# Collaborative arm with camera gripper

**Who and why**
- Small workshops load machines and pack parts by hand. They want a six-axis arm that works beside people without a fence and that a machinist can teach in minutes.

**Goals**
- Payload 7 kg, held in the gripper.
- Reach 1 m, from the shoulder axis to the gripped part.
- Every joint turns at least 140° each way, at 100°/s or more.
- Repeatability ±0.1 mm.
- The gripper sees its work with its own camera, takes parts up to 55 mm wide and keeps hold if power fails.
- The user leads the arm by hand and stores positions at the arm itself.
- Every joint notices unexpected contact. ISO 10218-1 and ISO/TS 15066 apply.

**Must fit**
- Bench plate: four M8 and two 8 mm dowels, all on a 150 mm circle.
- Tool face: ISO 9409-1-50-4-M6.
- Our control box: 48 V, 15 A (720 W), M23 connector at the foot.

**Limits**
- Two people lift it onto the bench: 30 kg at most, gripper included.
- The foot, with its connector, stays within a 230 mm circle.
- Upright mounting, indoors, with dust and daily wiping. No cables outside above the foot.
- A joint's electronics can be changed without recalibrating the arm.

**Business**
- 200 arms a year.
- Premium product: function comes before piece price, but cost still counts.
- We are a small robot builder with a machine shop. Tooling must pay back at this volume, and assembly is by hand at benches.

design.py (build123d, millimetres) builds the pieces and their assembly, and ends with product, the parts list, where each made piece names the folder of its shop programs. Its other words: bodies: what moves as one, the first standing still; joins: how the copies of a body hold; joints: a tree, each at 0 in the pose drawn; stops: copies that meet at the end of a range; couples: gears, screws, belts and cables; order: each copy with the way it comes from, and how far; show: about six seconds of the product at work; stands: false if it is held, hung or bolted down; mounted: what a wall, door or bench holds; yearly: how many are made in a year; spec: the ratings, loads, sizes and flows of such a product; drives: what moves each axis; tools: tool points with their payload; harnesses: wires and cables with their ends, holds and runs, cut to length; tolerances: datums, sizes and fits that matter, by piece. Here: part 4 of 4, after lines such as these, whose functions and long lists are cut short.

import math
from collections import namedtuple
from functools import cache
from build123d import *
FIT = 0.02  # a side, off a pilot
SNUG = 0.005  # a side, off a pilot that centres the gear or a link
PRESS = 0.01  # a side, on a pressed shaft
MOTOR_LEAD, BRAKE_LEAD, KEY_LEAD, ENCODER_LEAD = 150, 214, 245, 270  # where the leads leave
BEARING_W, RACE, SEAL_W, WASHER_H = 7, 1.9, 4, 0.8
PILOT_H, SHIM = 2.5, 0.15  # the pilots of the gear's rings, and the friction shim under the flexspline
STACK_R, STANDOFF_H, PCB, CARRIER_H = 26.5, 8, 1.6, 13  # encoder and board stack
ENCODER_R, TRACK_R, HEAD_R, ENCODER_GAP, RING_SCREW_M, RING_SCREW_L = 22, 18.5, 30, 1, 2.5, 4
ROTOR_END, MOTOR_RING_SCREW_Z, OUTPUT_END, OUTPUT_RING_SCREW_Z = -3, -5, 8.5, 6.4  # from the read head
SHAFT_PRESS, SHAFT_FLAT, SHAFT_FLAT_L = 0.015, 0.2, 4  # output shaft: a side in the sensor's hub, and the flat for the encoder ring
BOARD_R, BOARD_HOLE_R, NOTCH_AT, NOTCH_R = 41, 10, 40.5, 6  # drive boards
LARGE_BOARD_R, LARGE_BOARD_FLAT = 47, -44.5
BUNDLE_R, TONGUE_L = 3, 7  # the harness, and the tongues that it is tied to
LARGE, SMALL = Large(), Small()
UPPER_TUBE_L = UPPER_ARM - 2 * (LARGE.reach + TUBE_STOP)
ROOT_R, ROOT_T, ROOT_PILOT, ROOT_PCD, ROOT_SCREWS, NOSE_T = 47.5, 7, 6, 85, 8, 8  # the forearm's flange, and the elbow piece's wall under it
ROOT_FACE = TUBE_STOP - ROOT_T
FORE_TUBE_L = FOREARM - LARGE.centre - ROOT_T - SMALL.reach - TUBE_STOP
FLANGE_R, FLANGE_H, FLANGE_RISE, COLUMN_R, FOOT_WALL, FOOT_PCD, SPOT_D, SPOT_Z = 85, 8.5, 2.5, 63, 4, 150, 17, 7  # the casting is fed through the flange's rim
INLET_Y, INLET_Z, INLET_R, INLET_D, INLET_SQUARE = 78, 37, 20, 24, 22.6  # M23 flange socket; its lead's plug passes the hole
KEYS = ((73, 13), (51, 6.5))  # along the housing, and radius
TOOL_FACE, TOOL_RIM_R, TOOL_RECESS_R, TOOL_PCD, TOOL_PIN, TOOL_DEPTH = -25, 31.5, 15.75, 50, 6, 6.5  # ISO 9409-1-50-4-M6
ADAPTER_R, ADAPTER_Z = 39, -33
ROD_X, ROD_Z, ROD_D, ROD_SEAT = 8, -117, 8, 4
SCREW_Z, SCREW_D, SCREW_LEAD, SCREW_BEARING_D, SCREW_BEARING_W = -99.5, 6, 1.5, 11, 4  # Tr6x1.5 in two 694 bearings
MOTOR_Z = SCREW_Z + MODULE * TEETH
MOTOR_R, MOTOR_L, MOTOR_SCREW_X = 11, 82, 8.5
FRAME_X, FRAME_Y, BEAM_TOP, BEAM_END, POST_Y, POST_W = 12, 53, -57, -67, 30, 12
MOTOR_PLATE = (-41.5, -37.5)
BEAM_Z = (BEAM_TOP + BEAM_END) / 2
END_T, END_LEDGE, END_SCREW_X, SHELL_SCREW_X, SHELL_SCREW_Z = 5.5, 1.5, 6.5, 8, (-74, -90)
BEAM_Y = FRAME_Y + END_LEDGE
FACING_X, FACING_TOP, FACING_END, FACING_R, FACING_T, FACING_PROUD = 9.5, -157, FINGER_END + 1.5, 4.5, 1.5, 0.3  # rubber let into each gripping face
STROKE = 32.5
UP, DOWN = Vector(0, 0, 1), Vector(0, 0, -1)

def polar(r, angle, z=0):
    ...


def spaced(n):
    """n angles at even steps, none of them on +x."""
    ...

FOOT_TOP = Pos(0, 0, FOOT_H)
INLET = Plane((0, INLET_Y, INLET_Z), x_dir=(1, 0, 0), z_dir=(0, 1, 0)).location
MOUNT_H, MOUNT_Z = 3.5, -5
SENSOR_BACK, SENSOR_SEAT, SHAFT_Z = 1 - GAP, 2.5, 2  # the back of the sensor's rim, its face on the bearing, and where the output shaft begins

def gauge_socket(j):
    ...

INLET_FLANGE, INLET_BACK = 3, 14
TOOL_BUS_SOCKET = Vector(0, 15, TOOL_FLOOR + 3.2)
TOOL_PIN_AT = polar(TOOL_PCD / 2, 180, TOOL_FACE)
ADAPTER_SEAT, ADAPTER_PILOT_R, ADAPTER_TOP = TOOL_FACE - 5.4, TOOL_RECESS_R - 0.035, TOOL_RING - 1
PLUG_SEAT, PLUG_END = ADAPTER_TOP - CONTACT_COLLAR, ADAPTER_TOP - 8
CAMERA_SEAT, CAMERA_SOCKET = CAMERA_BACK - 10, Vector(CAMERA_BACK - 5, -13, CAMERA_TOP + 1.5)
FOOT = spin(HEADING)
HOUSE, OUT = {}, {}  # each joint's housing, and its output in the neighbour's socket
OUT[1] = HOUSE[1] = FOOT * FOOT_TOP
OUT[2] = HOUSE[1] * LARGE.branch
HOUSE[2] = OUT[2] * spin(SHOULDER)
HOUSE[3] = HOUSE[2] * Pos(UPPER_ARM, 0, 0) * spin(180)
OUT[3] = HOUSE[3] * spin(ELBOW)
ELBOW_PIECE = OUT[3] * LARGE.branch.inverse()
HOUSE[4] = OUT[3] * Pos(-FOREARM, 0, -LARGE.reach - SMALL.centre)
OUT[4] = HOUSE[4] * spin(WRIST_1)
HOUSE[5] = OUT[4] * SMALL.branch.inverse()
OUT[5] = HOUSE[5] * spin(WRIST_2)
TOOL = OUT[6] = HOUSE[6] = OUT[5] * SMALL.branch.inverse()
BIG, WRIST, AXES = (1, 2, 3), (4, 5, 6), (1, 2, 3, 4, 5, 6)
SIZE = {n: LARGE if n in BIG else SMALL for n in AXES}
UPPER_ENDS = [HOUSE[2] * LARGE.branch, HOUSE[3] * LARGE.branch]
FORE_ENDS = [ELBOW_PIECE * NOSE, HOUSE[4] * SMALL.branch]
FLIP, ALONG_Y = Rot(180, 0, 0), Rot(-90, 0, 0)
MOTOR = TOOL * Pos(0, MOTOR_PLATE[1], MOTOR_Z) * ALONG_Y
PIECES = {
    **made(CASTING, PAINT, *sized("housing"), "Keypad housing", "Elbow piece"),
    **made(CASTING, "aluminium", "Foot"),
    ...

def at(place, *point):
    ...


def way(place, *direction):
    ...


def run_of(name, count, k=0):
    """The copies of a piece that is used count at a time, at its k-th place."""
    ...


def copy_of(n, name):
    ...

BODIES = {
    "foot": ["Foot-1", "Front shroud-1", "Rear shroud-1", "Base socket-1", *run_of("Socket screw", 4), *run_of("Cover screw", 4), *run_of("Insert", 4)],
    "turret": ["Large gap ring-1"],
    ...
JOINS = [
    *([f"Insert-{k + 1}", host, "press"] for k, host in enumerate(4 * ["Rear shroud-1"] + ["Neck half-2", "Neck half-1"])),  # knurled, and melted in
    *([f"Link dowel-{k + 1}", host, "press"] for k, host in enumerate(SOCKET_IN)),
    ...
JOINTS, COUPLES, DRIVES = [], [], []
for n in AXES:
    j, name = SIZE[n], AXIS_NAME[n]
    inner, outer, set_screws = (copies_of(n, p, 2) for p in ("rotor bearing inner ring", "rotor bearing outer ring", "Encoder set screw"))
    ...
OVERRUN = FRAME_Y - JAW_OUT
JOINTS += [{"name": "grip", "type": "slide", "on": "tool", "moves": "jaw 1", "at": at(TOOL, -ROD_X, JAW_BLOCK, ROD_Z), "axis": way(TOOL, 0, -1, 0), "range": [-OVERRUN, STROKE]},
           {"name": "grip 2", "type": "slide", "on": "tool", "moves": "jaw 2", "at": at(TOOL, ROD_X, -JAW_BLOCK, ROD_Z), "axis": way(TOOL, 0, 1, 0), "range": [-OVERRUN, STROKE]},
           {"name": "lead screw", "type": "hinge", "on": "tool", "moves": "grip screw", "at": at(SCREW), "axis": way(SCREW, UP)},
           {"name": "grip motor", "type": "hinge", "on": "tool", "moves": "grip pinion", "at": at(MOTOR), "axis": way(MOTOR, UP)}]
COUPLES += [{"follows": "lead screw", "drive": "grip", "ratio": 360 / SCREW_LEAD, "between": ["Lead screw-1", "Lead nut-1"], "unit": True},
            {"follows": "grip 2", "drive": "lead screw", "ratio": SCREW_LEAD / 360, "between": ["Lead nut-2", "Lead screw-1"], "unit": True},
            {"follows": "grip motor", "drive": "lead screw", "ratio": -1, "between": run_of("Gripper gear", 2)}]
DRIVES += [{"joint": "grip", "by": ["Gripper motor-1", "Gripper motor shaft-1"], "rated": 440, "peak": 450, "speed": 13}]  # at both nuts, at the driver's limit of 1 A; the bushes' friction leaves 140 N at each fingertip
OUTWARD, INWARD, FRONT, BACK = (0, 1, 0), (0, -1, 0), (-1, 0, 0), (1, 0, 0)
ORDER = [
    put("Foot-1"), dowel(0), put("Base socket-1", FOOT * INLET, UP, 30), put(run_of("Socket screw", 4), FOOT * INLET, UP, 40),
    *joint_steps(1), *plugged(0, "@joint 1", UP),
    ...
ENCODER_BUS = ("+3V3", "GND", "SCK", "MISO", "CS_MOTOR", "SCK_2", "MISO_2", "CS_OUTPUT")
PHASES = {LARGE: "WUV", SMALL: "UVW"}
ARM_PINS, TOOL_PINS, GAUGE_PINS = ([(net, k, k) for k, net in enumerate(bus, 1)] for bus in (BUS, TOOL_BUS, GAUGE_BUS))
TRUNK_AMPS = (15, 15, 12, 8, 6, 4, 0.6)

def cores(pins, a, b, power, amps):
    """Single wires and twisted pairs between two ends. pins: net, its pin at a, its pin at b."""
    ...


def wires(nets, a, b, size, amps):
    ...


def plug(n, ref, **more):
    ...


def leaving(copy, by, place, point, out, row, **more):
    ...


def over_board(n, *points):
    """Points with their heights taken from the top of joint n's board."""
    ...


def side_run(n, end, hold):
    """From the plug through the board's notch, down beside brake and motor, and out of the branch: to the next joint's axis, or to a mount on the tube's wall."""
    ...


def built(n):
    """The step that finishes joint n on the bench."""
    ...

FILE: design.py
def trunk(k, far, runs, bore=None, near=None, tube=None):
    """Section k of the bus. Where it passes a joint's bore it is tied on the axis at both ends, so that it only twists, and the gauges' wires run with it. In a tube it is braided, and tied at both ends."""
    ends, holds = {"far": far, "near": near or plug(bore, "J2", **BUS_PLUG)}, {}
    bundle = cores(TOOL_PINS, "far", "near", "AWG24 PTFE", TRUNK_AMPS[k]) if k == 6 else cores(ARM_PINS, "far", "near", "AWG20 PTFE", TRUNK_AMPS[k] / 3)
    if tube:
        name, j, places, length, step = tube
        holds.update({f"mount {i}": {"tie": f"{name} tie mount-{i}", "at": at(p, j.rim_r - MOUNT_H - BUNDLE_R, 0, MOUNT_Z), "along": way(p, UP), "after": step} for i, p in enumerate(places, 1)})
        runs.append({"via": ["mount 1", length + 16, "mount 2"], "cover": "braid"})
    if bore:
        j, out = SIZE[bore], OUT[bore]
        ends.update(gauges=leaving(copy_of(bore, "gauge bridge"), "JST SH 6", out, gauge_socket(j), INWARD, BACK), receiver=plug(bore, "J6"))
        holds.update(front={"tie": copy_of(bore, "bore liner"), "at": at(out, 0, 0, j.web_z - TONGUE_L + 2.5), "along": way(out, UP)},
                     rear={"tie": copy_of(bore, "Board carrier"), "at": over_board(bore, (0, 0, TONGUE_L - 2.5))[0], "along": way(out, UP)})
        runs += [["front", BORE_RUN[j], "rear"], ["rear", 44, *over_board(bore, (0, 0, 18), (2.7, -8, 27)), "near"], ["rear", 37, *over_board(bore, (-2, -2, 14), (-8, -9, 17)), "receiver"],
                 ["gauges", GAUGE_RUN[j], at(out, gauge_socket(j).X - 4, -10, j.web_z - 4), at(out, 3, -7, j.web_z - 8), "front"]]
        sensor = cores(GAUGE_PINS, "gauges", "receiver", "AWG30 flex", 0.03)
        bundle = {kind: bundle[kind] + sensor[kind] for kind in bundle}
    return {"name": f"Trunk {k + 1}", "after": built(bore) if bore else step, "ends": ends, "holds": holds, "runs": runs, **bundle}


def lead(name, after, unit, board, length, points, nets, size, amps):
    return {"name": name, "after": after, "ends": {"unit": unit, "board": board}, "runs": [["unit", length, *points, "board"]], "wires": wires(nets, "unit", "board", size, amps)}


def joint_leads(n):
    j, house, after = SIZE[n], HOUSE[n], built(n)
    motor, brake, encoder = LEAD_RUNS[j]
    return [
        lead(f"Motor lead {n}", after, leaving(copy_of(n, "stator"), "lead", house, polar(j.lead_r, MOTOR_LEAD, j.stack_end + j.winding), UP, polar(1, MOTOR_LEAD + 90), pitch=2), plug(n, "J3", fitted_in_place=True), motor,
             [at(house, polar(j.lead_r, MOTOR_LEAD, j.brake_z)), *over_board(n, *MOTOR_WAY[j])], PHASES[j], *(("AWG16 PTFE", 10) if j is LARGE else ("AWG20 PTFE", 3))),
        lead(f"Brake lead {n}", after, leaving(copy_of(n, "brake"), "lead", house, polar(j.brake_r, BRAKE_LEAD, j.back_z - 3), polar(1, BRAKE_LEAD), polar(1, BRAKE_LEAD + 90), pitch=1.2), plug(n, "J4"), brake,
             [at(house, polar(j.brake_r + 5, BRAKE_LEAD, j.back_z + 3)), *over_board(n, polar(NOTCH_AT - 1.5, BRAKE_LEAD, 1), (-28, -22, 13))], ("+48V_BRAKE", "BRAKE"), "AWG26 flex", 0.17),
        lead(f"Encoder lead {n}", after, leaving(copy_of(n, "Encoder read head"), "lead", house, polar(HEAD_R - 0.5, ENCODER_LEAD, j.head_z + PCB + 1.6), polar(1, ENCODER_LEAD), (1, 0, 0), pitch=0.9), plug(n, "J5"), encoder,
             over_board(n, polar(NOTCH_AT + 0.5, ENCODER_LEAD, -5)), ENCODER_BUS, "AWG28 flex", 0.1),
    ]


BUS_PLUG = {"fitted_in_place": True, "keyed": "either socket will do: both carry the same bus on the same pins"}
SIDE_RUN, BORE_RUN, GAUGE_RUN = {LARGE: 145, SMALL: 135}, {LARGE: 162, SMALL: 138}, {LARGE: 42, SMALL: 33}  # free lengths
LEAD_RUNS = {LARGE: (74, 57, 28), SMALL: (95, 57, 28)}  # motor, brake, encoder
MOTOR_WAY = {LARGE: [polar(LARGE_BOARD_R - 1, MOTOR_LEAD, -20), polar(LARGE_BOARD_R + 3, MOTOR_LEAD, -2)],
             SMALL: [polar(NOTCH_AT - 2, MOTOR_LEAD, -6), polar(NOTCH_AT - 1, MOTOR_LEAD, 16), (-27.5, 19.5, 24)]}  # through the board's notch
FOOT_PLUG = (0, -45, 66)
INLET_END = leaving("Base socket-1", "lead", FOOT * INLET, (0, 0, -INLET_BACK), DOWN, BACK, pins={str(k): at(FOOT * INLET, polar(6, a, -INLET_BACK)) for k, a in enumerate(spaced(len(ARM_PINS)), 1)})


def foot_plug(out, mate):
    """Half of the pair that lies against the foot's wall, and is joined through its open underside."""
    return {**leaving("Foot-1", "Micro-Fit 2x7", FOOT, FOOT_PLUG, out, BACK), "mates": mate, "after": "@joint 1"}


HARNESSES = [
    {"name": "Base lead", "after": "Base socket-1", "ends": {"socket": INLET_END, "plug": foot_plug(DOWN, "Trunk 1.far")}, "runs": [["socket", 128, at(FOOT, 0, -24, INLET_Z + 2), "plug"]],
     **cores(ARM_PINS, "socket", "plug", "AWG20 PTFE", TRUNK_AMPS[0] / 3)},
    trunk(0, foot_plug(UP, "Base lead.plug"), [["far", 82, "front"]], bore=1),
    trunk(1, plug(1, "J1", after="@joint 2", **BUS_PLUG), [side_run(1, "far", "front")], bore=2),
    trunk(2, plug(2, "J1", after="@upper tube", **BUS_PLUG), [side_run(2, "far", "mount 1"), side_run(3, "near", "mount 2")], near=plug(3, "J1", after="@joint 3", **BUS_PLUG),
          tube=("Upper", LARGE, UPPER_ENDS, UPPER_TUBE_L, "Upper tie mount-2")),
    trunk(3, plug(4, "J1", after="@joint 4", **BUS_PLUG), [side_run(4, "far", "mount 2"), ["mount 1", 100, at(ELBOW_PIECE, 36, 0, LARGE.centre - 20), "front"]], bore=3,
          tube=("Forearm", SMALL, FORE_ENDS, FORE_TUBE_L, "@forearm tube")),
    *(trunk(n, plug(n + 1, "J1", after=f"@joint {n + 1}", **BUS_PLUG), [side_run(n + 1, "far", "front")], bore=n) for n in (4, 5)),
    trunk(6, leaving("Tool socket-1", "JST PH 8", TOOL, TOOL_BUS_SOCKET, BACK, OUTWARD, keyed="no other socket lies on its side of the flange"), [["far", 58, *(at(TOOL, x, y, TOOL_BUS_SOCKET.Z) for x, y in ((17, 13), (22, 2), (15, -5))), "front"]], bore=6,
          near=plug(6, "J8", fitted_in_place=True)),
    {"name": "Tool lead", "after": "Tool board screw-1", "ends": {"pins": leaving("Tool plug-1", "lead", TOOL, (0, 0, PLUG_END), DOWN, INWARD, pitch=1.5), "board": {"board": "Tool board-1", "ref": "J1"}},
     "runs": [["pins", 50, at(TOOL, 6, 0, ADAPTER_Z - 7), at(TOOL, 21, 0, ADAPTER_Z - 5), "board"]], **cores([("+48V", 1, 1), *TOOL_PINS[1:]], "pins", "board", "AWG24 PTFE", TRUNK_AMPS[6])},
    *(harness for n in AXES for harness in joint_leads(n)),
    lead("Key lead", "Key board-1", {"board": "Key board-1", "ref": "J1"}, plug(6, "J7", after="@keys"), 90,
         [at(HOUSE[6], polar(34, 200, KEYS[0][0] + 9)), *over_board(6, polar(BOARD_R + 1.6, KEY_LEAD, -4), polar(BOARD_R - 2, KEY_LEAD, 12))], ("+3V3", "KEYS", "GND"), "AWG28 flex", 0.01),
    lead("Gripper motor lead", "Tool board screw-1", leaving("Gripper motor-1", "lead", MOTOR, (MOTOR_R, 0, MOTOR_L - 4), BACK, UP, pitch=1), {"board": "Tool board-1", "ref": "J2"}, 70,
         [at(TOOL, 16, 41, BEAM_END), at(TOOL, 18, 36, BEAM_TOP + 9), at(TOOL, 27, 26, BEAM_TOP + 17)], ("MOTOR_A", "MOTOR_B", "+3V3", "GND", "COUNT_A", "COUNT_B"), "AWG28 flex", 1),
    lead("Camera lead", "Tool board screw-1", leaving("Camera-1", "JST GH 4", TOOL, CAMERA_SOCKET, UP, OUTWARD), {"board": "Tool board-1", "ref": "J3"}, 75,
         [at(TOOL, x, y, BEAM_TOP + z) for x, y, z in ((-24, -9, 14), (0, -7, 8), (21, -9, 12))], ("T1N", "T1P", "GND", "+5V"), "AWG28 flex", 0.5),
]


def held(datums, *features):
    return {"general": "ISO 2768-mK", "datums": [p["at"] if isinstance(p, dict) else list(p) for p in datums], "features": [*(p for p in datums if isinstance(p, dict)), *features]}


def fit(r, z, size, position=None, place=Pos()):
    """A round face about that place's z axis."""
    return {"at": at(place, 0, r, z), "size": size, **({"position": position} if position else {})}


def level(r, z, band):
    return {"at": [0, r, z], "place": band}


def socket_fit(j, place=Pos()):
    return fit(j.socket_r, j.link_z, "H7", place=place)


def rim_fit(j):
    return fit(j.socket_r - SNUG, j.link_z, "h6")


def joint_tolerances(j):
    """The fits keep the wave generator within 0.03 of its spline's axis, and the levels keep the encoders' air gaps within 0.2."""
    front, rear = (fit(j.journal_r + PRESS / 2, z + BEARING_W / 2, "js5") for z in (j.front_z, j.rear_z))
    flange, shoulder = j.seat_z - j.flange_t, j.front_z + BEARING_W
    parts = {
        "housing": held([(0, j.gear_r - 2, j.seat_z), fit(j.gear_r, j.cup_z / 2, "H7")], socket_fit(j, j.branch)),
        "motor housing": held([(0, j.stator_r + 2, flange), fit(j.stator_r, j.stack_z, "H7")], fit(j.bearing_r, j.rear_z + BEARING_W / 2, "H7", 0.03), level(j.sleeve_r + 2, j.seat_z, 0.03), level(j.bearing_r, j.brake_z, 0.05)),
        "front plate": held([(0, j.bearing_r, j.plate_z), fit(j.plate_r - SNUG, j.plate_z + 1.5, "h6")], fit(j.bearing_r, j.front_z + BEARING_W / 2, "H6", 0.025), fit(j.stator_r - SNUG, flange + 1, "h6", 0.025),
                            fit(j.seal_r, j.plate_z + 3, "H8"), level(j.stator_r + 2, flange, 0.03), level(j.bearing_r - 1, j.front_z, 0.03)),
        "spacer": held([(0, j.plate_r - 1, j.cup_z), fit(j.spacer_r, j.cup_z + 5, "H6")], level(j.plate_r - 1, j.plate_z - j.spline_t, 0.03)),
        "rotor shaft": held([(0, j.journal_r + 1, shoulder), front], rear, fit(j.cam_r - SNUG, j.spline_z + 4, "h5", 0.01), fit(j.magnet_r - FIT, j.stack_end, "h7"), fit(j.tail_r - FIT / 2, j.back_z, "h7"),
                            {**fit(j.lip_r, j.plate_z + 2.5, "h8", 0.02), "ra": 0.4}, level(j.hole_r + 1, j.head_z + ROTOR_END, 0.05)),
        "torque sensor": held([(0, j.rim_pcd / 2, SENSOR_SEAT), fit(j.land_r - SNUG, SENSOR_SEAT - 1, "h6")], rim_fit(j), fit(j.nose_r - SNUG, j.cup_z + 1, "h6", 0.025), fit(j.shaft_r, j.cup_z / 2, "H6", 0.025),
                              level(j.boss_r - 1, j.cup_z - SHIM, 0.03)),
        "output shaft": held([(0, j.shaft_r - 0.6, SHAFT_Z), fit(j.shaft_r + SHAFT_PRESS, j.cup_z / 2, "h5")], {**fit(j.shaft_r - FIT, j.cam_z, [-0.02, 0], 0.015), "ra": 0.4})}
    return {f"{j.name} {name}": entry for name, entry in parts.items()}


TOLERANCES = {
    **joint_tolerances(LARGE), **joint_tolerances(SMALL), "Keypad housing": joint_tolerances(SMALL)["Small housing"],
    "Foot": held([(0, FOOT_PCD / 2, 0), socket_fit(LARGE, FOOT_TOP)]),
    "Elbow piece": held([(0, ROOT_R, 0), fit(SMALL.socket_r, NOSE_T / 2, "H7")], socket_fit(LARGE, LARGE.branch)),
    "Forearm root": held([(0, ROOT_R - 1, ROOT_FACE), fit(SMALL.socket_r - FIT, ROOT_FACE - ROOT_PILOT / 2, "h7")]),
    **{f"{tube} tube end": held([(0, j.dowel_r, -j.socket_h), rim_fit(j)]) for tube, j in (("Upper", LARGE), ("Forearm", SMALL))},
    "Tool flange": held([(0, TOOL_PCD / 2, TOOL_FACE), fit(TOOL_RECESS_R, TOOL_FACE + 2, "H7")], fit(TOOL_RIM_R, TOOL_FACE + 2, "h8"), fit(TOOL_PIN / 2, 2, "H7", 0.03, Pos(TOOL_PIN_AT)), socket_fit(SMALL)),
    "Gripper adapter": held([(TOOL_PCD / 2, 0, TOOL_FACE), fit(ADAPTER_PILOT_R, TOOL_FACE + 2, "h7")], fit(TOOL_PIN / 2 - PRESS, -2, "H7", 0.03, Pos(TOOL_PIN_AT))),
    "End plate": held([(0, BEAM_Y, BEAM_Z), (0, FRAME_Y + END_LEDGE / 2, BEAM_END)], fit(SCREW_BEARING_D / 2, FRAME_Y + 2, "H7", 0.04, Pos(0, 0, SCREW_Z) * ALONG_Y),
                      *(fit(ROD_D / 2 + FIT, FRAME_Y + 2, "H7", 0.03, Pos(x, 0, ROD_Z) * ALONG_Y) for x in (ROD_X, -ROD_X))),
    "Gripper frame": held([(0, 0, BEAM_END), (FRAME_X, 0, BEAM_Z)], fit(5, MOTOR_PLATE[0] + 2, "H7", 0.1, Pos(0, 0, MOTOR_Z) * ALONG_Y)),
}

product = {
    "name": "Six-axis collaborative robot arm with camera gripper",
    "yearly": 200,
    "pieces": PIECES, "bodies": BODIES, "joins": JOINS, "joints": JOINTS, "couples": COUPLES, "drives": DRIVES, "order": ORDER, "harnesses": HARNESSES, "tolerances": TOLERANCES,
    "stops": [{"joint": "grip", "at": -OVERRUN, "between": ["Jaw-1", "End plate-1"]}, {"joint": "grip", "at": STROKE, "between": run_of("Finger facing", 2)}],
    "tools": [{"on": "Gripper frame-1", "at": at(TOOL, 0, 0, (FACING_TOP + FACING_END) / 2), "payload_kg": 7}],  # between the fingers' facings
    "show": [{"move": {"base": -15, "shoulder": 8, "elbow": -3, "wrist 1": 13.5}, "seconds": 1},
             {"move": {"grip": 17}, "seconds": 1.3},
             {"move": {"base": 30, "shoulder": -22, "elbow": 5, "wrist 1": 0, "wrist 2": 50, "wrist 3": 45}, "seconds": 1.2},
             {"move": {"base": 85, "shoulder": -2, "elbow": 16, "wrist 1": 4.5, "wrist 2": 0, "wrist 3": 90}, "seconds": 1.2},
             {"move": {"grip": 0}, "seconds": 1.3},
             {"move": {"base": 0, "shoulder": 0, "elbow": 0, "wrist 1": 0, "wrist 3": 0}, "seconds": 1.3}],
    "stands": False, "mounted": ["Foot-1"],  # its four M8 bolts and two dowels belong to the bench
    "spec": {"grams": 22200, "volts": 48, "watts": 720, "mates": [["Foot-1", f"PCD {FOOT_PCD}"]]},
}
